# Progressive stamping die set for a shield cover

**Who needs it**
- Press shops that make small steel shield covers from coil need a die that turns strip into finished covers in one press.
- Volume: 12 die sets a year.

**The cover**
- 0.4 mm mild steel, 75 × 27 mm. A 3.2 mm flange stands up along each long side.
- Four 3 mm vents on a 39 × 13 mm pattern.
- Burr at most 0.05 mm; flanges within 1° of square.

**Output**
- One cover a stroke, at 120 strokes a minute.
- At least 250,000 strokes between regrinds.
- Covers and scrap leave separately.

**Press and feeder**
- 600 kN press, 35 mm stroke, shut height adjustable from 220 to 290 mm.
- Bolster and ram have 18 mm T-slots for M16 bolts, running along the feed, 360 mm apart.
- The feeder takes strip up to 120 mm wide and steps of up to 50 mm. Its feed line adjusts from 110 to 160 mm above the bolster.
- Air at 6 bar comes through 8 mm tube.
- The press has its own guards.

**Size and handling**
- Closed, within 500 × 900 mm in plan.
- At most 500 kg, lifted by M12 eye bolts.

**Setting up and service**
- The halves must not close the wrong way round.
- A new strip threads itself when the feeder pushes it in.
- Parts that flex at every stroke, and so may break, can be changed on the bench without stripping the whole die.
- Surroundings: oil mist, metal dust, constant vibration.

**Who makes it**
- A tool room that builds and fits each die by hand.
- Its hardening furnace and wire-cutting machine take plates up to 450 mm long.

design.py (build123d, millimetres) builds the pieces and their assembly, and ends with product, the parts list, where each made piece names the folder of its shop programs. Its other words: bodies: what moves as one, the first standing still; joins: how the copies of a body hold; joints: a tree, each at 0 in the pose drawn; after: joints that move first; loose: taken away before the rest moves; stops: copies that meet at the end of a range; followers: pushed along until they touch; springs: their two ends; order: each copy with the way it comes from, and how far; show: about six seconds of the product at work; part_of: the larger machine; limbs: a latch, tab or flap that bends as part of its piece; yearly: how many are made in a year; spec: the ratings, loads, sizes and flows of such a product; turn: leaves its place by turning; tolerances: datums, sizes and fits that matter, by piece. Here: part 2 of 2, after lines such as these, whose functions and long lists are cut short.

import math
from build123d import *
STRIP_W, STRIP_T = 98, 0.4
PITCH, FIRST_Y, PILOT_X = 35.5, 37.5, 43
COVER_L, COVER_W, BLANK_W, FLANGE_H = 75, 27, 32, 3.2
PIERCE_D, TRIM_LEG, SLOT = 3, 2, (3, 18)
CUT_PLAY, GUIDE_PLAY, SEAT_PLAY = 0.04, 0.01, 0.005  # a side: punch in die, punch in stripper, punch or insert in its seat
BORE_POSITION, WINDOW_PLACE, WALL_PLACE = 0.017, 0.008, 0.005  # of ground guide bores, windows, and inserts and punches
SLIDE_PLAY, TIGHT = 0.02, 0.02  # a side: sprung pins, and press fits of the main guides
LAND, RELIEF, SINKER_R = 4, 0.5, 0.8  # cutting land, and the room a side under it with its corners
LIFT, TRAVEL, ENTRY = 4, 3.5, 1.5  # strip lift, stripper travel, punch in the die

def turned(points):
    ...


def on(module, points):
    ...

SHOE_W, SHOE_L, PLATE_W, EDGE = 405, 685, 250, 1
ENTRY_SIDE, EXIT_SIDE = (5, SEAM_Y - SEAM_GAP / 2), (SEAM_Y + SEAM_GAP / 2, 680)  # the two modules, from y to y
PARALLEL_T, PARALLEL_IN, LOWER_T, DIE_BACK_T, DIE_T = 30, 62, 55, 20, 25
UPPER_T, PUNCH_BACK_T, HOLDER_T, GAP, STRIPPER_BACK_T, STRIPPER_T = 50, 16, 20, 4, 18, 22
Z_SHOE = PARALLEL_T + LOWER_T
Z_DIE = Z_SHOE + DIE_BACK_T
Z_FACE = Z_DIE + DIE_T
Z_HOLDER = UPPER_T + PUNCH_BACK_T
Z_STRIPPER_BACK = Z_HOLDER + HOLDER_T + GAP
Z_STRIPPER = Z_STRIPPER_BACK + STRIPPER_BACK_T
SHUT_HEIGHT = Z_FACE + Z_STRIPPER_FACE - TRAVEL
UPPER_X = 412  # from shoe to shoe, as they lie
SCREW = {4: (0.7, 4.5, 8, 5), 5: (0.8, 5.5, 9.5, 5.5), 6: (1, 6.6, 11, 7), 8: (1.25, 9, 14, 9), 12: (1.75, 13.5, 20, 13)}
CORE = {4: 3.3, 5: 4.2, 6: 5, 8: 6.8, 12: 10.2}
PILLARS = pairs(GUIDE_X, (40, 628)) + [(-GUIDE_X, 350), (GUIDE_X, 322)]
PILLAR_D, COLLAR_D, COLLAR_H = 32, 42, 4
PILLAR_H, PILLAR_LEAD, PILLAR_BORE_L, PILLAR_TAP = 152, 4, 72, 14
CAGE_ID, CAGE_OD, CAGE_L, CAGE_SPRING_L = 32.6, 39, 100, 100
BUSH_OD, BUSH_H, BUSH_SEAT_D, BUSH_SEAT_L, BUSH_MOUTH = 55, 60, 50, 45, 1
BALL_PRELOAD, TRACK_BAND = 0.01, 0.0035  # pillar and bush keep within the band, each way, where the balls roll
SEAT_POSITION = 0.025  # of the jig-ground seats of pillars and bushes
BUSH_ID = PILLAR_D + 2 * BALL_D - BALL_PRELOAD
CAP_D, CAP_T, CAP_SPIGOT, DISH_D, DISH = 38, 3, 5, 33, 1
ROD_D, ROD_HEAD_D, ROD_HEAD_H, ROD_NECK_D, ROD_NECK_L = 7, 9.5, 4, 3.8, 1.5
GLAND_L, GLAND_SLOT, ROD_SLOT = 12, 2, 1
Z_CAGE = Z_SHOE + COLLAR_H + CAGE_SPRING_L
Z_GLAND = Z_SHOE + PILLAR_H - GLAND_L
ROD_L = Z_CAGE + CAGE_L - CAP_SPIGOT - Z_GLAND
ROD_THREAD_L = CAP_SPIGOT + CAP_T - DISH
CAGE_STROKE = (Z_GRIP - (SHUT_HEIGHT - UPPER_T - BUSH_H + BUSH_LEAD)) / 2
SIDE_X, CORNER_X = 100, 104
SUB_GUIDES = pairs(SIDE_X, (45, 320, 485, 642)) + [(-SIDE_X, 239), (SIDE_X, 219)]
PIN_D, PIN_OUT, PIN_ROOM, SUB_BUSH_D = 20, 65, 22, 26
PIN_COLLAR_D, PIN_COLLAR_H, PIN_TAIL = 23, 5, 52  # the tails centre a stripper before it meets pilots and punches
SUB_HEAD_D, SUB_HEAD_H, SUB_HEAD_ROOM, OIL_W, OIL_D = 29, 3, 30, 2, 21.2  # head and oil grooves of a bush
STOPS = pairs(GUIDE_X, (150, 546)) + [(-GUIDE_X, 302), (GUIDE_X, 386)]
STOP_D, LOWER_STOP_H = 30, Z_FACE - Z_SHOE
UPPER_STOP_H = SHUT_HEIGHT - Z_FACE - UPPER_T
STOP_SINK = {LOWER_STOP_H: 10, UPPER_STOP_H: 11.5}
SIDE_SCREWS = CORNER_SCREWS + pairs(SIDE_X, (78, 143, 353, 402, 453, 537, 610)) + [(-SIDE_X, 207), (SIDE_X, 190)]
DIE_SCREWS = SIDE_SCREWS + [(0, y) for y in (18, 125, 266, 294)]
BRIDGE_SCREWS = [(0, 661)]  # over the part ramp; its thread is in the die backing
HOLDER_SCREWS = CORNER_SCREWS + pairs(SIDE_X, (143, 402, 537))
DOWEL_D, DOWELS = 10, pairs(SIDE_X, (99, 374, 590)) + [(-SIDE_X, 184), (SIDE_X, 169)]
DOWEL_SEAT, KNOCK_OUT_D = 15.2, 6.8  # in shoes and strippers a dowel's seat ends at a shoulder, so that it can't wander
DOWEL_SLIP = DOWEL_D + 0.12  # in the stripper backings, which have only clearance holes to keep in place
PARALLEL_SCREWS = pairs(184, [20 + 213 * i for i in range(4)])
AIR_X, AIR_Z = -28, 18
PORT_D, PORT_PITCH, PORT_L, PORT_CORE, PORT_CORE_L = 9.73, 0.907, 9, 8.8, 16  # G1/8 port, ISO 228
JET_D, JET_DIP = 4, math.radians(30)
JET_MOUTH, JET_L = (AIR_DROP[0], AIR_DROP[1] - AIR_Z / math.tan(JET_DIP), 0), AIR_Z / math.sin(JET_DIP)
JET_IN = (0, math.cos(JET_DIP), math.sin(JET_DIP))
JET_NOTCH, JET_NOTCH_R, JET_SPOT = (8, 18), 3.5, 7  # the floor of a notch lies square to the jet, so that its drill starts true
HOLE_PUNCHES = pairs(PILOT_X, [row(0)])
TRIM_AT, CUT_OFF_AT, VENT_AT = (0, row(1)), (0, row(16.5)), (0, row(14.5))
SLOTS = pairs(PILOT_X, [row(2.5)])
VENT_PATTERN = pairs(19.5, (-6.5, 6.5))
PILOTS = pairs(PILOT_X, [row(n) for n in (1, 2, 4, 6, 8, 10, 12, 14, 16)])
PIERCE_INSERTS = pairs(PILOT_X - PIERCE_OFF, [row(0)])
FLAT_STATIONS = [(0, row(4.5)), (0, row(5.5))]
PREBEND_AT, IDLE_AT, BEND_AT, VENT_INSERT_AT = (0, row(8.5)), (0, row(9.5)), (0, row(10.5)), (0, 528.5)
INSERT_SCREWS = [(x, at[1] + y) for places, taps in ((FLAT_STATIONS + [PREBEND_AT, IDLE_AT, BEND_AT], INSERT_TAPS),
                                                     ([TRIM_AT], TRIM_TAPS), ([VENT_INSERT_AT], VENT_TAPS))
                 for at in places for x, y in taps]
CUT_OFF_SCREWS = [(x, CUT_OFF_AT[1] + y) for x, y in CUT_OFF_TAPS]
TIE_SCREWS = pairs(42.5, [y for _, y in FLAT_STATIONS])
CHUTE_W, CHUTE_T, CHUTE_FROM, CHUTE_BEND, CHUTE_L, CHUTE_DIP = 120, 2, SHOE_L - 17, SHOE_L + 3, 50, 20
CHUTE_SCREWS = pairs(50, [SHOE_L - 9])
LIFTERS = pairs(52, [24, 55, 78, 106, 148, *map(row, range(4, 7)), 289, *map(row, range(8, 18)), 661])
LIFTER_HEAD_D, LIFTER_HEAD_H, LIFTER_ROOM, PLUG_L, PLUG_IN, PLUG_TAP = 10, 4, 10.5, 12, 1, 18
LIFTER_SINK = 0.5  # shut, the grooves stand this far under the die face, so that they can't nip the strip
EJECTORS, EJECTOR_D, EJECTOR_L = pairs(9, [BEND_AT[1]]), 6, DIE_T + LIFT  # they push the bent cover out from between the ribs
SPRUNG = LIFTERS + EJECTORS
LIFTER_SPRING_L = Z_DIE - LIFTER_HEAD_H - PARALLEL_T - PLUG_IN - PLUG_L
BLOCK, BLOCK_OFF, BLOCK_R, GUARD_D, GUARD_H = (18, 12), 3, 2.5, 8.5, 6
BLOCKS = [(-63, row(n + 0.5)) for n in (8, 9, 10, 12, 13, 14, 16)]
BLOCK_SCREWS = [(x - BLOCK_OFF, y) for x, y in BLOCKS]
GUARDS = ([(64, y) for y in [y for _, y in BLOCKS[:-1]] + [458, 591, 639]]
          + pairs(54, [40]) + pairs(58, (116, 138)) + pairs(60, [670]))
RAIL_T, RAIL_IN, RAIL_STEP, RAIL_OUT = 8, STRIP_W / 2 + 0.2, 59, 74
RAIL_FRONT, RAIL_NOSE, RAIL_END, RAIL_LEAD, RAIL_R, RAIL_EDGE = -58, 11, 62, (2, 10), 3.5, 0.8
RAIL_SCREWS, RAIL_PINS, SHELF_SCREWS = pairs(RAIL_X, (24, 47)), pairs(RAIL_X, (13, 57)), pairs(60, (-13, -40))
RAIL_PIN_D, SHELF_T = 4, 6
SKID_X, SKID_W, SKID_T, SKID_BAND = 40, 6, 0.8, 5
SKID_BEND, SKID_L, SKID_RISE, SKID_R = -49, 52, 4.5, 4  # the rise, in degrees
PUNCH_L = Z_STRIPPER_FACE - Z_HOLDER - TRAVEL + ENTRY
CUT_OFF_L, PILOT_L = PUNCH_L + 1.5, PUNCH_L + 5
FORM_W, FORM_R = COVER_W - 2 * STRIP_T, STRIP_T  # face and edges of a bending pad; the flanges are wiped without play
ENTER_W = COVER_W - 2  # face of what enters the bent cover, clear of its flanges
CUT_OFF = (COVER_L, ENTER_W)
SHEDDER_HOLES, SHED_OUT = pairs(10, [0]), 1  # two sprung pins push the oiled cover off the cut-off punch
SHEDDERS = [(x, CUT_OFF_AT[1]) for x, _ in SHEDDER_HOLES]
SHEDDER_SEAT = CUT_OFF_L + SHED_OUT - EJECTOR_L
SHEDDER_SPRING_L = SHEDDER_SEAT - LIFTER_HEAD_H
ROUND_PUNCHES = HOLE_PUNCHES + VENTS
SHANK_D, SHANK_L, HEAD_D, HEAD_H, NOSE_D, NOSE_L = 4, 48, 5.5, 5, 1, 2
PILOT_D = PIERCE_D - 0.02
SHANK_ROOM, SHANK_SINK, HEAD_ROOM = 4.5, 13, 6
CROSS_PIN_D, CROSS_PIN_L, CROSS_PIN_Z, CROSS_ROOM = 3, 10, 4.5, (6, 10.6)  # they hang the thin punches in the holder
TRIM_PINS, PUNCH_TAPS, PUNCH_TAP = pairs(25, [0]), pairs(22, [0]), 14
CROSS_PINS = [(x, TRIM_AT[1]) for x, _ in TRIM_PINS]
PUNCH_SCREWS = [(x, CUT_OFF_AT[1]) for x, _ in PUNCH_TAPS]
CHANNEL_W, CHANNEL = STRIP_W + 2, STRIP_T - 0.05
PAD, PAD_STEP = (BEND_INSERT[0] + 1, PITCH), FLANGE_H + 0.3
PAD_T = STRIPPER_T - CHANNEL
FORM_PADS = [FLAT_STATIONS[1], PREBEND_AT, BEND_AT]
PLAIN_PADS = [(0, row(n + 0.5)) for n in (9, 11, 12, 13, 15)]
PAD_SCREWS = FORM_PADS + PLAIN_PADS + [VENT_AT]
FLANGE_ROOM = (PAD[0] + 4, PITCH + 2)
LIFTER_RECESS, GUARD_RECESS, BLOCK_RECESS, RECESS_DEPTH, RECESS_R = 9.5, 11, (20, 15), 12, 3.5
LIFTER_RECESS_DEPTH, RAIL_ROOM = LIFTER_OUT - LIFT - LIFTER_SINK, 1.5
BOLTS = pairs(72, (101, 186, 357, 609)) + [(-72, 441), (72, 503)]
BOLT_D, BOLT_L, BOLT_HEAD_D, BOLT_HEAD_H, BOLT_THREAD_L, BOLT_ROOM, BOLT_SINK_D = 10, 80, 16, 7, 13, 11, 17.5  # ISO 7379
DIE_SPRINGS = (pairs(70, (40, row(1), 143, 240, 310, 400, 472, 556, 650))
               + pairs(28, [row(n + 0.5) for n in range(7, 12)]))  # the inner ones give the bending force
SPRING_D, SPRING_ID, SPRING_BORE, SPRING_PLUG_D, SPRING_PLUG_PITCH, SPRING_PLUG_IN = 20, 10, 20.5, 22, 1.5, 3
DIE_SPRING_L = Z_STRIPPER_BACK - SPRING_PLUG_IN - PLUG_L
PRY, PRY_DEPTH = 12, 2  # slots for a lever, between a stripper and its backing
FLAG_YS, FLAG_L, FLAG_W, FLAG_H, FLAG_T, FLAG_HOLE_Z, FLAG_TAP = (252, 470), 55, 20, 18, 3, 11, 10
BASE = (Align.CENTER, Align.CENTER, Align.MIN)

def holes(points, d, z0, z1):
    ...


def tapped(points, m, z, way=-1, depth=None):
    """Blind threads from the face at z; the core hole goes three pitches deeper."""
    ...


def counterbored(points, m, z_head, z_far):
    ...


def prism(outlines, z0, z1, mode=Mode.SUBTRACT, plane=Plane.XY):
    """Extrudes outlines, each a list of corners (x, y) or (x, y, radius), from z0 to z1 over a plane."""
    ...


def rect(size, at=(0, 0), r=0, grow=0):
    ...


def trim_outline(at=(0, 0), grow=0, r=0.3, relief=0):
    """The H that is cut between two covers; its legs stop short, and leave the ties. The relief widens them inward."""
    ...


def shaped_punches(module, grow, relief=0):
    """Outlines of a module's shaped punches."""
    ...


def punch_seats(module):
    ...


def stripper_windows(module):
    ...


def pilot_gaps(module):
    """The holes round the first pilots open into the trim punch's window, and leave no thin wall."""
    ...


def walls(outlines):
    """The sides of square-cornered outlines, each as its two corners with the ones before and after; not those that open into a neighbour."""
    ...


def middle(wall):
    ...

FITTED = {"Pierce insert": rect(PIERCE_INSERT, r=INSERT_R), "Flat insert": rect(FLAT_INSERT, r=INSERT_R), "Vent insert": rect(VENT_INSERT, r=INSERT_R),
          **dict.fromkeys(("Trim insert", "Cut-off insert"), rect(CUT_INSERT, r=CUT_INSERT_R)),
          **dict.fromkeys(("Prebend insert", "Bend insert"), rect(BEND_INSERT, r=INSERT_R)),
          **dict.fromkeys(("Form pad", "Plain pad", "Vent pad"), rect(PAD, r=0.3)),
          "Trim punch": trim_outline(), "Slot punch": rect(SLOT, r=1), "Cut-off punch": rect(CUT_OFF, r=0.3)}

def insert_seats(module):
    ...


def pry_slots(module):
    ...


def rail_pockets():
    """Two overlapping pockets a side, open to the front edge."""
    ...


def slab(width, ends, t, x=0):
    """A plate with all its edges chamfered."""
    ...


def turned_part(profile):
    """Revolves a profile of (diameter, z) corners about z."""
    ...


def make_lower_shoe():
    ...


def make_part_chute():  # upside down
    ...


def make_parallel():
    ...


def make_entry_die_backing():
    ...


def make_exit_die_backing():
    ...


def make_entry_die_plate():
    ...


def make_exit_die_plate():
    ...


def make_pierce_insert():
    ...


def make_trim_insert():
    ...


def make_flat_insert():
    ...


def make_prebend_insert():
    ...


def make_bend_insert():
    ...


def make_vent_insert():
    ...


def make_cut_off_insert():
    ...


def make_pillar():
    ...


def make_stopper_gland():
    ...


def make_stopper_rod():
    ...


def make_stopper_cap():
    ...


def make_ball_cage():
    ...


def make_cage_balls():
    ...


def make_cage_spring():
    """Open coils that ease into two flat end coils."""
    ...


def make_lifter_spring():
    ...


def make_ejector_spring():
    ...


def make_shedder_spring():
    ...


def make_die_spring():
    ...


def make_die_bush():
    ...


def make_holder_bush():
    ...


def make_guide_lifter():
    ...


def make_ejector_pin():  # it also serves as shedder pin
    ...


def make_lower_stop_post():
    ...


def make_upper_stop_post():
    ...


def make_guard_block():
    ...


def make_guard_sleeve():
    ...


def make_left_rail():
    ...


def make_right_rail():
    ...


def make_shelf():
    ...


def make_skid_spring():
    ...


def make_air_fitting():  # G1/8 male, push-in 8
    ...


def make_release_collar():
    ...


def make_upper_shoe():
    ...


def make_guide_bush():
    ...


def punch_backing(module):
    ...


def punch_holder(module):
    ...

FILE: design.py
def stripper_backing(module):
    t = STRIPPER_BACK_T
    with BuildPart() as part:
        slab(PLATE_W, module, t)
        prism(shaped_punches(module, RELIEF) + pilot_gaps(module), 0, t)
        prism(pry_slots(module), t - PRY_DEPTH, t)
        holes(turned(on(module, SUB_GUIDES)), PIN_COLLAR_D + 1, t - PIN_COLLAR_H, t)
        holes(turned(on(module, DOWELS)), DOWEL_SLIP, t - DOWEL_SEAT, t)
        for points, d in ((SUB_GUIDES, PIN_D + 0.5), (DOWELS, KNOCK_OUT_D), (BOLTS, BOLT_ROOM), (ROUND_PUNCHES + PILOTS, SHANK_ROOM)):
            holes(turned(on(module, points)), d, 0, t)
        counterbored(turned(on(module, SIDE_SCREWS)), 8, 0, t)
        counterbored(on(module, PAD_SCREWS), 6, 0, t)
        with Locations(*[Plane((x, y, FLAG_HOLE_Z), z_dir=(1, 0, 0)) for x, y in on(module, FLAGS)]):
            Cylinder(5 / 2, FLAG_TAP, align=BASE, mode=Mode.SUBTRACT)
            Cylinder(CORE[5] / 2, FLAG_TAP + 3 * SCREW[5][0], align=BASE, mode=Mode.SUBTRACT)
    return part.part


FLAGS = [(-PLATE_W / 2, y) for y in FLAG_YS]


def punch_guides(points, t):
    holes(points, PIERCE_D + 2 * GUIDE_PLAY, 0, t)
    holes(points, SHANK_ROOM, 0, SHANK_SINK)


def stripper(module):
    t = STRIPPER_T
    with BuildPart() as part:
        slab(PLATE_W, module, t)
        prism([rect((CHANNEL_W, 2 * SHOE_L))], PAD_T, t)
        prism(stripper_windows(module), 0, t)
        punch_guides(on(module, HOLE_PUNCHES + PILOTS), t)
        holes(turned(on(module, SUB_GUIDES)), PIN_D, 0, t)
        holes(turned(on(module, DOWELS)), DOWEL_D, 0, DOWEL_SEAT)
        holes(turned(on(module, DOWELS)), KNOCK_OUT_D, 0, t)
        holes(turned(on(module, SIDE_SCREWS + BOLTS)), 8, 0, t)
        holes(on(module, LIFTERS), LIFTER_RECESS, t - LIFTER_RECESS_DEPTH, t)
        holes(turned(on(module, GUARDS)), GUARD_RECESS, t - RECESS_DEPTH, t)
        if module == ENTRY_SIDE:
            prism(rail_pockets(), t - RAIL_T - 1, t)
        else:
            prism([rect(BLOCK_RECESS, at, RECESS_R) for at in turned(BLOCKS)], t - RECESS_DEPTH, t)
            prism([rect(FLANGE_ROOM, CUT_OFF_AT, RECESS_R)], PAD_T - PAD_STEP, t)
    return part.part


def make_entry_punch_backing():
    return punch_backing(ENTRY_SIDE)


def make_exit_punch_backing():
    return punch_backing(EXIT_SIDE)


def make_entry_punch_holder():
    return punch_holder(ENTRY_SIDE)


def make_exit_punch_holder():
    return punch_holder(EXIT_SIDE)


def make_entry_stripper_backing():
    return stripper_backing(ENTRY_SIDE)


def make_exit_stripper_backing():
    return stripper_backing(EXIT_SIDE)


def make_entry_stripper():
    return stripper(ENTRY_SIDE)


def make_exit_stripper():
    return stripper(EXIT_SIDE)


def pad_steps(width, r=0):
    """Room for the flanges on both sides of a pad's face, whose edges have the radius r."""
    edge, low, high = width / 2, PAD_T - PAD_STEP, STRIPPER_T + 1
    step = [(edge, PAD_T, r), (edge, low, 0), (PITCH, low, 0), (PITCH, high, 0), (edge - 2, high, 0), (edge - 2, PAD_T, 0)]
    return [[(side * y, z, radius) for y, z, radius in step] for side in (-1, 1)]


def pad(width, r=0):
    prism([rect(PAD, r=0.3)], 0, PAD_T, Mode.ADD)
    prism(pad_steps(width, r), -PAD[0], PAD[0], plane=Plane.YZ)


def make_form_pad():
    with BuildPart() as part:
        pad(FORM_W, FORM_R)
        holes([(0, 0)], 6, 0, PAD_T)
    return part.part


def make_plain_pad():
    with BuildPart() as part:
        pad(ENTER_W)
        tapped([(0, 0)], 6, 0, 1)
    return part.part


def make_vent_pad():
    with BuildPart() as part:
        pad(ENTER_W)
        tapped([(0, 0)], 6, 0, 1)
        punch_guides(VENT_PATTERN, PAD_T)
    return part.part


def make_trim_punch():
    with BuildPart() as part:
        prism([trim_outline()], 0, PUNCH_L, Mode.ADD)
        with Locations(*[(x, y, CROSS_PIN_Z) for x, y in TRIM_PINS]):
            Cylinder(CROSS_PIN_D / 2, CROSS_PIN_L, rotation=(90, 0, 0), mode=Mode.SUBTRACT)
    return part.part


def make_slot_punch():
    with BuildPart() as part:
        prism([rect(SLOT, r=1)], 0, PUNCH_L, Mode.ADD)
        with Locations((0, 0, CROSS_PIN_Z)):
            Cylinder(CROSS_PIN_D / 2, CROSS_PIN_L, rotation=(0, 90, 0), mode=Mode.SUBTRACT)
    return part.part


def make_cut_off_punch():
    with BuildPart() as part:
        prism([rect(CUT_OFF, r=0.3)], 0, CUT_OFF_L, Mode.ADD)
        tapped(PUNCH_TAPS, 6, 0, 1, PUNCH_TAP)
        holes(SHEDDER_HOLES, LIFTER_ROOM, 0, SHEDDER_SEAT)
        holes(SHEDDER_HOLES, EJECTOR_D + 2 * SLIDE_PLAY, 0, CUT_OFF_L)
    return part.part


def shank(point_d):
    return [(0, 0), (HEAD_D, 0), (HEAD_D, HEAD_H), (SHANK_D, HEAD_H), (SHANK_D, SHANK_L), (point_d, SHANK_L + 2)]


def make_round_punch():
    with BuildPart() as part:
        turned_part(shank(PIERCE_D) + [(PIERCE_D, PUNCH_L), (0, PUNCH_L)])
    return part.part


def make_pilot():
    with BuildPart() as part:
        turned_part(shank(PILOT_D) + [(PILOT_D, PILOT_L - NOSE_L), (NOSE_D, PILOT_L), (0, PILOT_L)])
    return part.part


def make_sub_guide_pin():
    d, tip, tail = PIN_D, STRIPPER_T + PIN_OUT, -PIN_TAIL
    with BuildPart() as part:
        turned_part([(0, tail), (d - 2, tail), (d, tail + 2), (d, -PIN_COLLAR_H), (PIN_COLLAR_D, -PIN_COLLAR_H), (PIN_COLLAR_D, 0),
                     (d, 0), (d, tip - 3), (d - 3, tip), (0, tip)])
        tapped([(0, 0)], 8, tip)  # for a puller
    return part.part


def make_sensor_flag():
    with BuildPart() as part:
        with BuildSketch(Plane.XZ) as side:
            Polygon((0, 0), (0, FLAG_H), (-FLAG_T, FLAG_H), (-FLAG_T, FLAG_T), (-FLAG_L, FLAG_T), (-FLAG_L, 0), align=None)
            fillet(side.vertices().sort_by_distance((-FLAG_T, FLAG_T))[0], FLAG_T)
            fillet(side.vertices().sort_by_distance((0, 0))[0], 2 * FLAG_T)
        extrude(amount=FLAG_W / 2, both=True)
        with Locations(Plane((0, 0, FLAG_HOLE_Z), z_dir=(1, 0, 0))):
            Cylinder(SCREW[5][1] / 2, 4 * FLAG_T, mode=Mode.SUBTRACT)
    return part.part


# Standard parts
def socket(across, z0, z1):
    with BuildSketch(Plane.XY.offset(z0)) as sketch:
        RegularPolygon(across / 2, 6, major_radius=False)
    extrude(sketch.sketch, z1 - z0, mode=Mode.SUBTRACT)


def make_screw(m, length):  # ISO 4762
    head, key = {4: (7, 3), 5: (8.5, 4), 6: (10, 5), 8: (13, 6), 12: (18, 10)}[m]
    with BuildPart() as part:
        turned_part([(0, -length), (m, -length), (m, 0), (head, 0), (head, m), (0, m)])
        socket(key, m / 2, m)
    return part.part


def make_plug(d, key):
    with BuildPart() as part:
        turned_part([(0, 0), (d, 0), (d, -PLUG_L), (0, -PLUG_L)])
        socket(key, -PLUG_L / 2, 0)
    return part.part


def make_dowel(d, length):
    with BuildPart() as part:
        Cylinder(d / 2, length, align=BASE)
    return part.part


def make_stripper_bolt():
    with BuildPart() as part:
        turned_part([(0, BOLT_HEAD_H), (BOLT_HEAD_D, BOLT_HEAD_H), (BOLT_HEAD_D, 0), (BOLT_D, 0), (BOLT_D, -BOLT_L), (8, -BOLT_L),
                     (8, -BOLT_L - BOLT_THREAD_L), (0, -BOLT_L - BOLT_THREAD_L)])
        socket(5, BOLT_HEAD_H / 2, BOLT_HEAD_H)
    return part.part


HEAD_DOWN = (180, 0, 0)
DATUM = [(0, 0)]


def lower(piece, points, z, turn=(0, 0, 0)):
    return [Location((x, y, z), turn) * piece for x, y in points]


def upper(piece, points, z, turn=(0, 0, 0)):
    return [Location((UPPER_X - x, y, z), turn) * piece for x, y in points]


if __name__ == "__main__":
    parallel, pierce_insert, ejector_pin, long_dowel = make_parallel(), make_pierce_insert(), make_ejector_pin(), make_dowel(DOWEL_D, 50)
    m8x50, m6x20, m5x10, m4x30 = make_screw(8, 50), make_screw(6, 20), make_screw(5, 10), make_screw(4, 30)
    cross_pin = make_dowel(CROSS_PIN_D, CROSS_PIN_L)
    air = Plane((AIR_X, 0, PARALLEL_T + AIR_Z), z_dir=(0, -1, 0)).location
    assembly = Compound(children=[
        Location((0, 0, PARALLEL_T)) * make_lower_shoe(),  # Lower shoe-1
        Location((0, 0, 0)) * parallel,  # Parallel-1
        Location((0, 0, PARALLEL_T), (0, 180, 0)) * parallel,  # Parallel-2
        *lower(make_screw(12, 60), PARALLEL_SCREWS, Z_SHOE - SCREW[12][3]),  # Parallel screw
        Location((0, 0, PARALLEL_T), (0, 180, 0)) * make_part_chute(),  # Part chute-1
        *lower(m5x10, CHUTE_SCREWS, PARALLEL_T - CHUTE_T, HEAD_DOWN),  # Chute screw
        *lower(make_pillar(), PILLARS, Z_SHOE),  # Pillar
        *lower(make_cage_spring(), PILLARS, Z_SHOE + COLLAR_H),  # Cage spring
        *lower(make_ball_cage(), PILLARS, Z_CAGE),  # Ball cage
        *lower(make_cage_balls(), PILLARS, Z_CAGE),  # Cage balls
        *lower(make_stopper_gland(), PILLARS, Z_GLAND),  # Stopper gland
        *lower(make_stopper_rod(), PILLARS, Z_GLAND),  # Stopper rod
        *lower(make_stopper_cap(), PILLARS, Z_CAGE + CAGE_L),  # Stopper cap
        *lower(make_lower_stop_post(), STOPS, Z_SHOE),  # Lower stop post
        *lower(m8x50, STOPS, Z_FACE - STOP_SINK[LOWER_STOP_H]),  # Lower stop screw
        Location((0, 0, Z_SHOE)) * make_entry_die_backing(),  # Entry die backing-1
        Location((0, 0, Z_SHOE)) * make_exit_die_backing(),  # Exit die backing-1
        Location((0, 0, Z_DIE)) * make_entry_die_plate(),  # Entry die plate-1
        Location((0, 0, Z_DIE)) * make_exit_die_plate(),  # Exit die plate-1
        *lower(m8x50, DIE_SCREWS, Z_FACE - SCREW[8][3]),  # Die screw
        *lower(make_screw(8, 30), BRIDGE_SCREWS, Z_FACE - SCREW[8][3]),  # Bridge screw
        *lower(m4x30, TIE_SCREWS, Z_FACE - SCREW[4][3]),  # Tie screw
        *lower(long_dowel, DOWELS, Z_SHOE - DOWEL_SEAT),  # Die dowel
        *lower(make_die_bush(), SUB_GUIDES, Z_DIE),  # Die bush
        Location((*PIERCE_INSERTS[0], Z_DIE), (0, 0, 180)) * pierce_insert,  # Pierce insert-1
        Location((*PIERCE_INSERTS[1], Z_DIE)) * pierce_insert,  # Pierce insert-2
        Location((*TRIM_AT, Z_DIE)) * make_trim_insert(),  # Trim insert-1
        *lower(make_flat_insert(), FLAT_STATIONS + [IDLE_AT], Z_DIE),  # Flat insert
        Location((*PREBEND_AT, Z_DIE)) * make_prebend_insert(),  # Prebend insert-1
        Location((*BEND_AT, Z_DIE)) * make_bend_insert(),  # Bend insert-1
        Location((*VENT_INSERT_AT, Z_DIE)) * make_vent_insert(),  # Vent insert-1
        Location((*CUT_OFF_AT, Z_DIE)) * make_cut_off_insert(),  # Cut-off insert-1
        *lower(make_screw(5, 25), INSERT_SCREWS, Z_SHOE + SCREW[5][3], HEAD_DOWN),  # Insert screw
        *lower(m4x30, CUT_OFF_SCREWS, Z_SHOE, HEAD_DOWN),  # Cut-off screw
        *lower(make_guide_lifter(), LIFTERS, Z_DIE),  # Guide lifter
        *lower(make_lifter_spring(), LIFTERS, PARALLEL_T + PLUG_IN + PLUG_L),  # Lifter spring
        *lower(ejector_pin, EJECTORS, Z_DIE),  # Ejector pin
        *lower(make_ejector_spring(), EJECTORS, PARALLEL_T + PLUG_IN + PLUG_L),  # Ejector spring
        *lower(make_plug(12, 6), SPRUNG, PARALLEL_T + PLUG_IN, HEAD_DOWN),  # Lifter plug
        *lower(make_guard_block(), BLOCKS, Z_FACE),  # Guard block
        *lower(make_guard_sleeve(), GUARDS, Z_FACE),  # Guard sleeve
        *lower(make_screw(5, 16), BLOCK_SCREWS + GUARDS, Z_FACE + GUARD_H),  # Guard screw
        Location((0, 0, Z_FACE)) * make_left_rail(),  # Left rail-1
        Location((0, 0, Z_FACE)) * make_right_rail(),  # Right rail-1
        *lower(make_screw(5, 12), RAIL_SCREWS, Z_FACE + RAIL_T - SCREW[5][3]),  # Rail screw
        *lower(make_dowel(RAIL_PIN_D, 32), RAIL_PINS, Z_DIE),  # Rail dowel
        Location((0, 0, Z_FACE - SKID_T)) * make_skid_spring(),  # Skid spring-1
        Location((0, 0, Z_FACE - SKID_T - SHELF_T)) * make_shelf(),  # Shelf-1
        *lower(make_screw(4, 16), SHELF_SCREWS, Z_FACE + RAIL_T),  # Shelf screw
        air * make_air_fitting(),  # Air fitting-1
        air * Location((0, 0, 36)) * make_release_collar(),  # Release collar-1
        Location((UPPER_X, 0, 0)) * make_upper_shoe(),  # Upper shoe-1
        *upper(make_guide_bush(), PILLARS, UPPER_T),  # Guide bush
        *upper(make_upper_stop_post(), STOPS, UPPER_T),  # Upper stop post
        *upper(make_screw(8, 80), STOPS, UPPER_T + UPPER_STOP_H - STOP_SINK[UPPER_STOP_H]),  # Upper stop screw
        Location((UPPER_X, 0, UPPER_T)) * make_entry_punch_backing(),  # Entry punch backing-1
        Location((UPPER_X, 0, UPPER_T)) * make_exit_punch_backing(),  # Exit punch backing-1
        Location((UPPER_X, 0, Z_HOLDER)) * make_entry_punch_holder(),  # Entry punch holder-1
        Location((UPPER_X, 0, Z_HOLDER)) * make_exit_punch_holder(),  # Exit punch holder-1
        *upper(make_screw(8, 70), HOLDER_SCREWS, SCREW[8][3], HEAD_DOWN),  # Holder screw
        *upper(long_dowel, DOWELS, UPPER_T - DOWEL_SEAT),  # Holder dowel
        *upper(make_holder_bush(), SUB_GUIDES, Z_HOLDER),  # Holder bush
        *upper(make_round_punch(), ROUND_PUNCHES, Z_HOLDER),  # Round punch
        *upper(make_pilot(), PILOTS, Z_HOLDER),  # Pilot
        *upper(make_trim_punch(), [TRIM_AT], Z_HOLDER),  # Trim punch
        *upper(make_slot_punch(), SLOTS, Z_HOLDER),  # Slot punch
        *upper(make_cut_off_punch(), [CUT_OFF_AT], Z_HOLDER),  # Cut-off punch
        *upper(ejector_pin, SHEDDERS, Z_HOLDER + SHEDDER_SEAT),  # Shedder pin
        *upper(make_shedder_spring(), SHEDDERS, Z_HOLDER),  # Shedder spring
        *upper(m6x20, PUNCH_SCREWS, UPPER_T + SCREW[6][3], HEAD_DOWN),  # Punch screw
        *upper(cross_pin, [(x, y + CROSS_PIN_L / 2) for x, y in CROSS_PINS], Z_HOLDER + CROSS_PIN_Z, (90, 0, 0)),  # Cross pin
        *upper(cross_pin, [(x + CROSS_PIN_L / 2, y) for x, y in SLOTS], Z_HOLDER + CROSS_PIN_Z, (0, 90, 0)),  # Cross pin
        Location((UPPER_X, 0, Z_STRIPPER_BACK)) * make_entry_stripper_backing(),  # Entry stripper backing-1
        Location((UPPER_X, 0, Z_STRIPPER_BACK)) * make_exit_stripper_backing(),  # Exit stripper backing-1
        Location((UPPER_X, 0, Z_STRIPPER)) * make_entry_stripper(),  # Entry stripper-1
        Location((UPPER_X, 0, Z_STRIPPER)) * make_exit_stripper(),  # Exit stripper-1
        *upper(make_screw(8, 20), SIDE_SCREWS, Z_STRIPPER_BACK + SCREW[8][3], HEAD_DOWN),  # Stripper screw
        *upper(make_dowel(DOWEL_D, 30), DOWELS, Z_STRIPPER - 15),  # Stripper dowel
        *upper(make_sub_guide_pin(), SUB_GUIDES, Z_STRIPPER),  # Sub-guide pin
        *upper(make_form_pad(), FORM_PADS, Z_STRIPPER),  # Form pad
        *upper(make_plain_pad(), PLAIN_PADS, Z_STRIPPER),  # Plain pad
        *upper(make_vent_pad(), [VENT_AT], Z_STRIPPER),  # Vent pad
        *upper(m6x20, PAD_SCREWS, Z_STRIPPER_BACK + SCREW[6][3], HEAD_DOWN),  # Pad screw
        *upper(make_sensor_flag(), turned(FLAGS), Z_STRIPPER_BACK),  # Sensor flag
        *upper(m5x10, [(FLAG_T - x, y) for x, y in FLAGS], Z_STRIPPER_BACK + FLAG_HOLE_Z, (0, -90, 0)),  # Flag screw
        *upper(make_stripper_bolt(), BOLTS, Z_STRIPPER - BOLT_L, HEAD_DOWN),  # Stripper bolt
        *upper(make_die_spring(), DIE_SPRINGS, SPRING_PLUG_IN + PLUG_L),  # Die spring
        *upper(make_plug(SPRING_PLUG_D, 10), DIE_SPRINGS, SPRING_PLUG_IN, HEAD_DOWN),  # Spring plug
    ])


def made(name, material, finish="steel", **more):
    return {name: {"folder": name.lower().replace(" ", "_").replace("-", "_"), "material": material, "finish": finish, **more}}


def bought(name, sold_as, **more):
    return {name: {"bought": sold_as, **more}}


def every(name, points, module=(-SHOE_L, SHOE_L)):
    """The copies of a piece at these places, or those of one module."""
    return [f"{name}-{i}" for i, (_, y) in enumerate(points, 1) if module[0] < y < module[1]]


def thread(male, d, pitch, z0, z1):
    return {"male": male, "d": d, "pitch": pitch, "from": [0, 0, z0], "to": [0, 0, z1]}


D2, M2, C45, BEARING = "tool steel D2", "high-speed steel M2", "steel C45", "bearing steel 100Cr6"
MODULES = {"Entry": ENTRY_SIDE, "Exit": EXIT_SIDE}
PLATES = ("die backing", "die plate", "punch backing", "punch holder", "stripper backing", "stripper")
INSERTS = ("Pierce insert", "Trim insert", "Flat insert", "Prebend insert", "Bend insert", "Vent insert", "Cut-off insert",
           "Form pad", "Plain pad", "Vent pad")
CAGE, FITTING = "ball cage 32 x 40 x 100", "push-in fitting G1/8 for tube 8"
SCREWS = {"Parallel": "M12x60", "Lower stop": "M8x50", "Upper stop": "M8x80", "Die": "M8x50", "Tie": "M4x30", "Insert": "M5x25", "Guard": "M5x16",
          "Rail": "M5x12", "Shelf": "M4x16", "Holder": "M8x70", "Stripper": "M8x20", "Pad": "M6x20", "Punch": "M6x20", "Flag": "M5x10",
          "Bridge": "M8x30", "Cut-off": "M4x30", "Chute": "M5x10"}
PIECES = [
    *[made(name, C45) for name in ("Lower shoe", "Upper shoe", "Parallel", "Lower stop post", "Upper stop post", "Shelf",
                                   "Guard block", "Guard sleeve")],
    *[made(f"{end} {plate}", D2) for end in MODULES for plate in PLATES],
    *[made(name, D2, "polished steel") for name in INSERTS],
    *[made(name, M2) for name in ("Trim punch", "Slot punch", "Cut-off punch", "Round punch", "Pilot")],
    *[made(name, "tool steel O1") for name in ("Guide lifter", "Ejector pin", "Left rail", "Right rail")],
    *[made(name, BEARING, "polished steel") for name in ("Guide bush", "Sub-guide pin", "Die bush", "Holder bush")],
    made("Pillar", BEARING, "polished steel", threads=[thread(False, 12, 1.75, PILLAR_H, PILLAR_H - PILLAR_TAP)]),
    made("Stopper gland", C45, threads=[thread(True, 12, 1.75, 0, GLAND_L)]),
    made("Stopper rod", C45, threads=[thread(True, 5, 0.8, ROD_L + ROD_NECK_L, ROD_L + ROD_THREAD_L)]),
    made("Stopper cap", C45, "blackened steel", threads=[thread(False, 5, 0.8, -CAP_SPIGOT, CAP_T - DISH)]),
    *[made(name, "structural steel S355") for name in ("Sensor flag", "Part chute")],
    made("Skid spring", "spring steel", "polished steel"),
    made("Shedder pin", "tool steel O1", folder="ejector_pin"),
    bought("Ball cage", CAGE, finish="#1f78b4 paint", material="aluminium 6061-T6"),
    bought("Cage balls", CAGE, finish="chrome", material=BEARING),
    bought("Cage spring", "compression spring 2 x 38 x 130", finish="blackened steel", material="spring steel"),
    bought("Lifter spring", "compression spring 1 x 9.5 x 70, 1 N/mm", material="spring steel"),
    bought("Ejector spring", "compression spring 1.6 x 9.5 x 72, 6 N/mm", material="spring steel"),
    bought("Shedder spring", "compression spring 1 x 9.5 x 40, 2 N/mm", material="spring steel"),
    bought("Die spring", "die spring ISO 10243 red 20 x 89, 50 N/mm", finish="red paint", material="spring steel"),
    *[bought(f"{name} screw", f"ISO4762 {size}", finish="blackened steel") for name, size in SCREWS.items()],
    # Dowels and cross pins are hardened, to ISO 8734, which has the sizes of ISO 2338 m6
    *[bought(f"{name} dowel", f"ISO2338 {size}", material=BEARING)
      for name, size in (("Die", "10x50"), ("Holder", "10x50"), ("Stripper", "10x30"), ("Rail", "4x32"))],
    bought("Cross pin", "ISO2338 3x10", material=BEARING),
    bought("Lifter plug", "ISO4026 M12x12"),
    bought("Spring plug", "screw plug M22x1.5 x 12", material="steel", threads=[thread(True, SPRING_PLUG_D, SPRING_PLUG_PITCH, 0, -PLUG_L)]),
    bought("Stripper bolt", "shoulder screw ISO 7379 10 x 80, M8", material="steel", threads=[thread(True, 8, 1.25, -BOLT_L, -BOLT_L - BOLT_THREAD_L)]),
    # The fitting has a plastic body on a brass stud, with its seals and grip ring
    bought("Air fitting", FITTING, finish="black plastic", material="brass", threads=[thread(True, PORT_D, PORT_PITCH, 0, -7)]),
    bought("Release collar", FITTING, finish="#4a2bb0 plastic", material="acetal (POM)"),
]

UP, DOWN, FRONT, LEFT = [0, 0, 1], [0, 0, -1], [0, -1, 0], [-1, 0, 0]
HOIST, STROKE = 300, 35  # lift to turn the upper half over; stroke of the press
SHEAR, TRIM_CUT = 300, 2 * COVER_L + 4 * (BLANK_W + TRIM_LEG)  # N/mm2 of the mild steel strip; length of the H
CUT_LENGTHS = {"Trim punch-1": TRIM_CUT, "Trim insert-1": TRIM_CUT, "Slot punch-1": 2 * sum(SLOT), "Round punch-1": math.pi * PIERCE_D}


def put(copies, way, travel):
    return {"put": copies, "from": way, "travel": travel}


def die_module(end, *inserts):
    module = MODULES[end]
    steps = [{"put": [f"{end} die plate-1"]}, put(every("Die bush", SUB_GUIDES, module) + every("Pierce insert", PIERCE_INSERTS, module), DOWN, 30),
             *[put(copies, UP, 30) for copies in inserts], put([f"{end} die backing-1"], DOWN, 20),
             put(every("Insert screw", INSERT_SCREWS, module) + every("Cut-off screw", CUT_OFF_SCREWS, module), DOWN, 35)]
    return [{"group": f"{end} die", "steps": steps}, put([f"@{end} die"], UP, 170)]


def punch_module(end, before, after):
    module = MODULES[end]
    punches = every("Round punch", ROUND_PUNCHES, module) + every("Pilot", PILOTS, module)
    steps = [{"put": [f"{end} punch holder-1"]}, put(every("Holder bush", SUB_GUIDES, module), DOWN, 25), *before, put(punches, DOWN, 70),
             put([f"{end} punch backing-1"], DOWN, 20), *after]
    return [{"group": f"{end} punches", "steps": steps}, put([f"@{end} punches"], UP, 90)]


def pinned(punch, pins, way):
    return [{"group": punch, "steps": [{"put": [punch]}, put(pins, way, 30)]}, put([f"@{punch}"], DOWN, 70)]


def stripper_steps(end, *pads):
    module = MODULES[end]
    return [{"put": [f"{end} stripper-1"]}, *[put(copies, DOWN, 25) for copies in pads], put(every("Sub-guide pin", SUB_GUIDES, module), DOWN, 90),
            put(every("Stripper dowel", DOWELS, module), DOWN, 20), put([f"{end} stripper backing-1"], DOWN, 50),
            put(every("Stripper screw", SIDE_SCREWS, module) + every("Pad screw", PAD_SCREWS, module), DOWN, 30),
            put(every("Sensor flag", FLAGS, module), LEFT, 10), put(every("Flag screw", FLAGS, module), LEFT, 60)]


def copies_in(steps):
    return [copy for step in steps for copy in (copies_in(step["steps"]) if "steps" in step else step["put"]) if copy[0] != "@"]


def pressed(name, points, into):
    """Press joins of a piece's copies; {} in the other piece's name stands for the module."""
    return [[copy, into.format(end), "press"] for end, module in MODULES.items() for copy in every(name, points, module)]


def springs(name, places, z, length, fixed, moving):
    """moving: the body that spring number i presses."""
    return [{"copy": f"{name}-{i}", "from": [fixed, [x, y, z]], "to": [moving(i), [x, y, z + length]]} for i, (x, y) in enumerate(places, 1)]


def ram_at(up):
    return {"upper half.slide": up, "skids": 0 if up else SKID_RISE, **{f"cage {i}": CAGE_STROKE - up / 2 for i in GUIDES}}


def slide(name, parent, at, travel):
    return {"name": name, "type": "slide", "on": parent, "moves": name, "at": at, "axis": DOWN, "range": [0, travel]}


# What the grinder holds; inserts and punches are ground last, each to its window as measured
def true_bores(points, d, z, position=BORE_POSITION):
    return [{"at": [x, y, z], "d": d, "size": "H5", "position": position} for x, y in points]


def ball_track(d, z):
    return {"features": [{"at": [0, 0, z], "d": d, "size": [-TRACK_BAND, TRACK_BAND]}]}


def true_walls(outlines, z, place):
    return [{"at": [*middle(wall), z], "place": place} for wall in walls(outlines)]


def guided_plate(guides, d, outlines):
    """A plate is measured from its back and two guide bores that lie corner to corner."""
    z = HOLDER_T / 2
    return {"datums": [[SIDE_X + SUB_HEAD_ROOM / 2 + 2, guides[0][1], 0], [*guides[0], z], [*guides[-1], z]],
            "features": true_bores(guides, d, z) + true_walls(outlines, z, WINDOW_PLACE)}


def guided_shoe(seats, d, t):
    """A shoe is measured from the face under its plates and two guide seats that lie corner to corner."""
    return {"datums": [[PLATE_W / 2, SHOE_L / 2, t], [*seats[0], t / 2], [*seats[3], t / 2]], "features": true_bores(seats, d, t / 2, SEAT_POSITION)}


def plate_tolerances(end, module):
    guides = on(module, SUB_GUIDES)
    return {f"{end} die plate": guided_plate(guides, SUB_BUSH_D, insert_seats(module)),
            f"{end} punch holder": guided_plate(turned(guides), SUB_BUSH_D, punch_seats(module)),
            f"{end} stripper": guided_plate(turned(guides), PIN_D, stripper_windows(module))}


STRIPPERS = {"Entry": stripper_steps("Entry", ["Form pad-1"]),
             "Exit": stripper_steps("Exit", ["Form pad-2", "Form pad-3", "Plain pad-3", "Vent pad-1"],
                                    ["Plain pad-1", "Plain pad-2", "Plain pad-4", "Plain pad-5"])}
HUNG_PUNCHES = [("Trim punch-1", ["Cross pin-1", "Cross pin-2"], FRONT), ("Slot punch-1", ["Cross pin-3"], LEFT), ("Slot punch-2", ["Cross pin-4"], LEFT)]
SHEDDER_PINS = every("Shedder pin", SHEDDERS)
PUNCH_SET = [
    {"put": ["Upper shoe-1"]}, put(every("Guide bush", PILLARS), UP, 50), put(every("Holder dowel", DOWELS), UP, 20),
    *punch_module("Entry", [step for hung in HUNG_PUNCHES for step in pinned(*hung)], []),
    *punch_module("Exit", [put(["Cut-off punch-1"], DOWN, 70), put(SHEDDER_PINS, DOWN, 70), put(every("Shedder spring", SHEDDERS), DOWN, 35)],
                  [put(every("Punch screw", PUNCH_SCREWS), DOWN, 30)]),
    put(every("Holder screw", HOLDER_SCREWS), DOWN, 85),
    put(every("Upper stop post", STOPS), UP, 90), put(every("Upper stop screw", STOPS), UP, 100)]
UPPER_HALF = [
    *PUNCH_SET,
    *[step for end, steps in STRIPPERS.items() for step in ({"group": f"{end} stripper", "steps": steps}, put([f"@{end} stripper"], UP, 140))],
    put(every("Stripper bolt", BOLTS), DOWN, 125), put(every("Die spring", DIE_SPRINGS), DOWN, 95), put(every("Spring plug", DIE_SPRINGS), DOWN, 20)]
CAGES = every("Ball cage", PILLARS) + every("Cage balls", PILLARS)
GUIDES = dict(enumerate(PILLARS, 1))
LOWER_HALF = [
    {"put": ["Lower shoe-1"]}, put(every("Pillar", PILLARS), UP, 60), put(every("Die dowel", DOWELS), UP, 20),
    *die_module("Entry", ["Trim insert-1", "Flat insert-1", "Flat insert-2"]),
    *die_module("Exit", ["Flat insert-3", "Vent insert-1", "Cut-off insert-1"], ["Prebend insert-1", "Bend insert-1"]),
    put(every("Die screw", DIE_SCREWS) + ["Bridge screw-1"] + every("Tie screw", TIE_SCREWS), UP, 65),
    put(every("Guide lifter", LIFTERS) + every("Ejector pin", EJECTORS), DOWN, 115),
    put(every("Lifter spring", LIFTERS) + every("Ejector spring", EJECTORS), DOWN, 75), put(every("Lifter plug", SPRUNG), DOWN, 15),
    put(["Part chute-1"], DOWN, 10), put(every("Chute screw", CHUTE_SCREWS), DOWN, 15),
    put(["Parallel-1", "Parallel-2"], DOWN, 10), put(every("Parallel screw", PARALLEL_SCREWS), UP, 80),
    put(every("Rail dowel", RAIL_PINS), UP, 30), put(["Left rail-1", "Right rail-1"], UP, 20), put(every("Rail screw", RAIL_SCREWS), UP, 20),
    put(["Skid spring-1"], FRONT, 70), put(["Shelf-1"], FRONT, 70), put(every("Shelf screw", SHELF_SCREWS), UP, 20),
    put(every("Guard block", BLOCKS) + every("Guard sleeve", GUARDS), UP, 15), put(every("Guard screw", BLOCKS + GUARDS), UP, 25),
    put(every("Lower stop post", STOPS), UP, 50), put(every("Lower stop screw", STOPS), UP, 65),
    put(["Air fitting-1", "Release collar-1"], FRONT, 20),
    put(every("Stopper rod", PILLARS), UP, 20), put(every("Stopper gland", PILLARS), UP, 75), put(every("Cage spring", PILLARS), UP, 210),
    # Cage and cap are pushed down to the pillar's tip, and there the rod is screwed up into the cap
    put(CAGES, UP, 105), put(every("Stopper cap", PILLARS), UP, 10)]

product = {
    "name": "Progressive stamping die set",
    "yearly": 12,
    "part_of": "stamping press",
    "pieces": {name: piece for one in PIECES for name, piece in one.items()},
    "bodies": {
        "lower half": ["Lower shoe-1"],
        "upper half": [copy for copy in copies_in(PUNCH_SET) if copy not in SHEDDER_PINS]
                      + every("Die spring", DIE_SPRINGS) + every("Spring plug", DIE_SPRINGS),
        **{f"{end} stripper": copies_in(steps) + every("Stripper bolt", BOLTS, MODULES[end]) for end, steps in STRIPPERS.items()},
        "lifters": every("Guide lifter", LIFTERS),
        "ejectors": every("Ejector pin", EJECTORS),
        "shedders": SHEDDER_PINS,
        **{f"cage {i}": [f"{name}-{i}" for name in ("Ball cage", "Cage balls", "Stopper rod", "Stopper cap")] for i in GUIDES}},
    "joins": [
        # Plugs, glands, stopper rods and stripper bolts go in with thread locker, for which no join is listed
        *pressed("Pillar", PILLARS, "Lower shoe-1"), *pressed("Guide bush", PILLARS, "Upper shoe-1"),
        *pressed("Die bush", SUB_GUIDES, "{} die plate-1"), *pressed("Holder bush", SUB_GUIDES, "{} punch holder-1"),
        *pressed("Die dowel", DOWELS, "Lower shoe-1"), *pressed("Holder dowel", DOWELS, "Upper shoe-1"),
        *pressed("Stripper dowel", DOWELS, "{} stripper-1"), *pressed("Rail dowel", RAIL_PINS, "{} die plate-1"),
        *[[pin, punch, "press"] for punch, pins, _ in HUNG_PUNCHES for pin in pins],
        *[[cap, cage, "rests"] for cap, cage in zip(every("Stopper cap", PILLARS), CAGES)]],

    "joints": [
        {"name": "upper half", "type": "turn-slide", "on": "lower half", "moves": "upper half", "at": [UPPER_X / 2, SHOE_L / 2, SHUT_HEIGHT / 2],
         "axis": UP, "about": FRONT, "range": {"slide": [0, HOIST], "turn": [0, 180]}, "loose": True, "after": {"upper half.slide": HOIST}},
        *[slide(f"{end} stripper", "upper half", [UPPER_X, sum(module) / 2, Z_STRIPPER_BACK], GAP) for end, module in MODULES.items()],
        slide("lifters", "lower half", [0, SHOE_L / 2, Z_DIE], LIFT + LIFTER_SINK),
        slide("ejectors", "lower half", [*BEND_AT, Z_DIE], LIFT),
        slide("shedders", "upper half", [UPPER_X, CUT_OFF_AT[1], Z_HOLDER + SHEDDER_SEAT], SHED_OUT),
        *[slide(f"cage {i}", "lower half", [*at, Z_CAGE], ROD_L - GLAND_L) for i, at in GUIDES.items()]],
    "limbs": [{"name": "skids", "of": "Skid spring-1", "box": [[-SKID_X - SKID_W, SKID_BEND, -1], [SKID_X + SKID_W, ENTRY_SIDE[0], RAIL_T]],
               "at": [0, SKID_BEND, Z_FACE - SKID_T], "axis": LEFT, "range": [0, SKID_RISE]}],
    "stops": [
        *[{"joint": f"{end} stripper", "at": 0, "between": [every("Stripper bolt", BOLTS, module)[0], "Upper shoe-1"]} for end, module in MODULES.items()],
        *[{"joint": f"{end} stripper", "at": GAP, "between": [f"{end} stripper backing-1", f"{end} punch holder-1"]} for end in MODULES],
        {"joint": "lifters", "at": 0, "between": ["Guide lifter-1", "Entry die plate-1"]},
        {"joint": "ejectors", "at": 0, "between": ["Ejector pin-1", "Bend insert-1"]},
        {"joint": "shedders", "at": 0, "between": ["Shedder pin-1", "Cut-off punch-1"]},
        {"joint": "skids", "at": SKID_RISE, "between": ["skids", "Shelf-1"]},
        *[{"joint": f"cage {i}", "at": 0, "between": [f"Stopper rod-{i}", f"Stopper gland-{i}"]} for i in GUIDES],
        *[{"joint": f"cage {i}", "at": ROD_L - GLAND_L, "between": [f"Stopper cap-{i}", f"Pillar-{i}"]} for i in GUIDES]],
    "followers": [
        *[{"joint": f"{end} stripper", "between": [f"{end} stripper-1", f"{end} die plate-1"], "toward": -1} for end in MODULES],
        {"joint": "lifters", "between": ["Guide lifter-1", "Entry stripper-1"], "toward": -1},
        {"joint": "ejectors", "between": ["Ejector pin-1", "Form pad-3"], "toward": -1}],
    "springs": [
        *springs("Cage spring", PILLARS, Z_SHOE + COLLAR_H, CAGE_SPRING_L, "lower half", lambda i: f"cage {i}"),
        *springs("Lifter spring", LIFTERS, PARALLEL_T + PLUG_IN + PLUG_L, LIFTER_SPRING_L, "lower half", lambda i: "lifters"),
        *springs("Ejector spring", EJECTORS, PARALLEL_T + PLUG_IN + PLUG_L, LIFTER_SPRING_L, "lower half", lambda i: "ejectors"),
        *springs("Shedder spring", [(UPPER_X - x, y) for x, y in SHEDDERS], Z_HOLDER, SHEDDER_SPRING_L, "upper half", lambda i: "shedders"),
        *springs("Die spring", [(UPPER_X - x, y) for x, y in DIE_SPRINGS], SPRING_PLUG_IN + PLUG_L, DIE_SPRING_L, "upper half",
                 lambda i: "Entry stripper" if on(ENTRY_SIDE, [DIE_SPRINGS[i - 1]]) else "Exit stripper")],
    "order": [*LOWER_HALF, {"group": "upper half", "steps": UPPER_HALF}, put(["@upper half"], UP, HOIST)],
    "show": [
        {"move": {"upper half.slide": HOIST}, "seconds": 0.8},
        {"move": {"upper half.turn": 180}, "seconds": 1.2},
        *[{"move": ram_at(up), "seconds": 0.8} for up in (2 * CAGE_STROKE, 0)],
        *[{"move": ram_at(up), "seconds": 0.6} for up in (STROKE, 0, STROKE, 0)]],
    "tolerances": {**plate_tolerances("Entry", ENTRY_SIDE), **plate_tolerances("Exit", EXIT_SIDE),
                   "Lower shoe": guided_shoe(PILLARS, PILLAR_D, LOWER_T), "Upper shoe": guided_shoe(turned(PILLARS), BUSH_SEAT_D, UPPER_T),
                   "Pillar": ball_track(PILLAR_D, PILLAR_H / 2), "Guide bush": ball_track(BUSH_ID, BUSH_H / 2),
                   # The die plates are set to the pitch, and the holders to them in the shut die; then the shoes are reamed through their dowel holes
                   "together": [[shoe, f"{end} {plate}"] for shoe, plate in (("Lower shoe", "die plate"), ("Upper shoe", "punch holder")) for end in MODULES],
                   **{name: {"features": true_walls([outline], HOLDER_T / 2, WALL_PLACE)} for name, outline in FITTED.items()}},
    "spec": {
        "size": [UPPER_X + SHOE_W, round(CHUTE_BEND + CHUTE_L * math.cos(math.radians(CHUTE_DIP)) - RAIL_FRONT), Z_CAGE + CAGE_L + CAP_T],
        "grams": 430000,
        "loads": [{"on": copy, "newtons": round(cut * STRIP_T * SHEAR), "way": DOWN} for copy, cut in CUT_LENGTHS.items()],
        "flows": [{"of": "air", "bar": 6, "in": [AIR_X, -35, PARALLEL_T + AIR_Z], "bore": JET_D,
                   "out": list(Vector(JET_MOUTH) + Vector(JET_IN) * (JET_SPOT + 2) + (0, 0, PARALLEL_T))}],
        "mates": [["Lower shoe-1", "M12"], ["Upper shoe-1", "M12"], ["Lower shoe-1", "G1/8 port"], ["Air fitting-1", "push-in 8"]]},
}
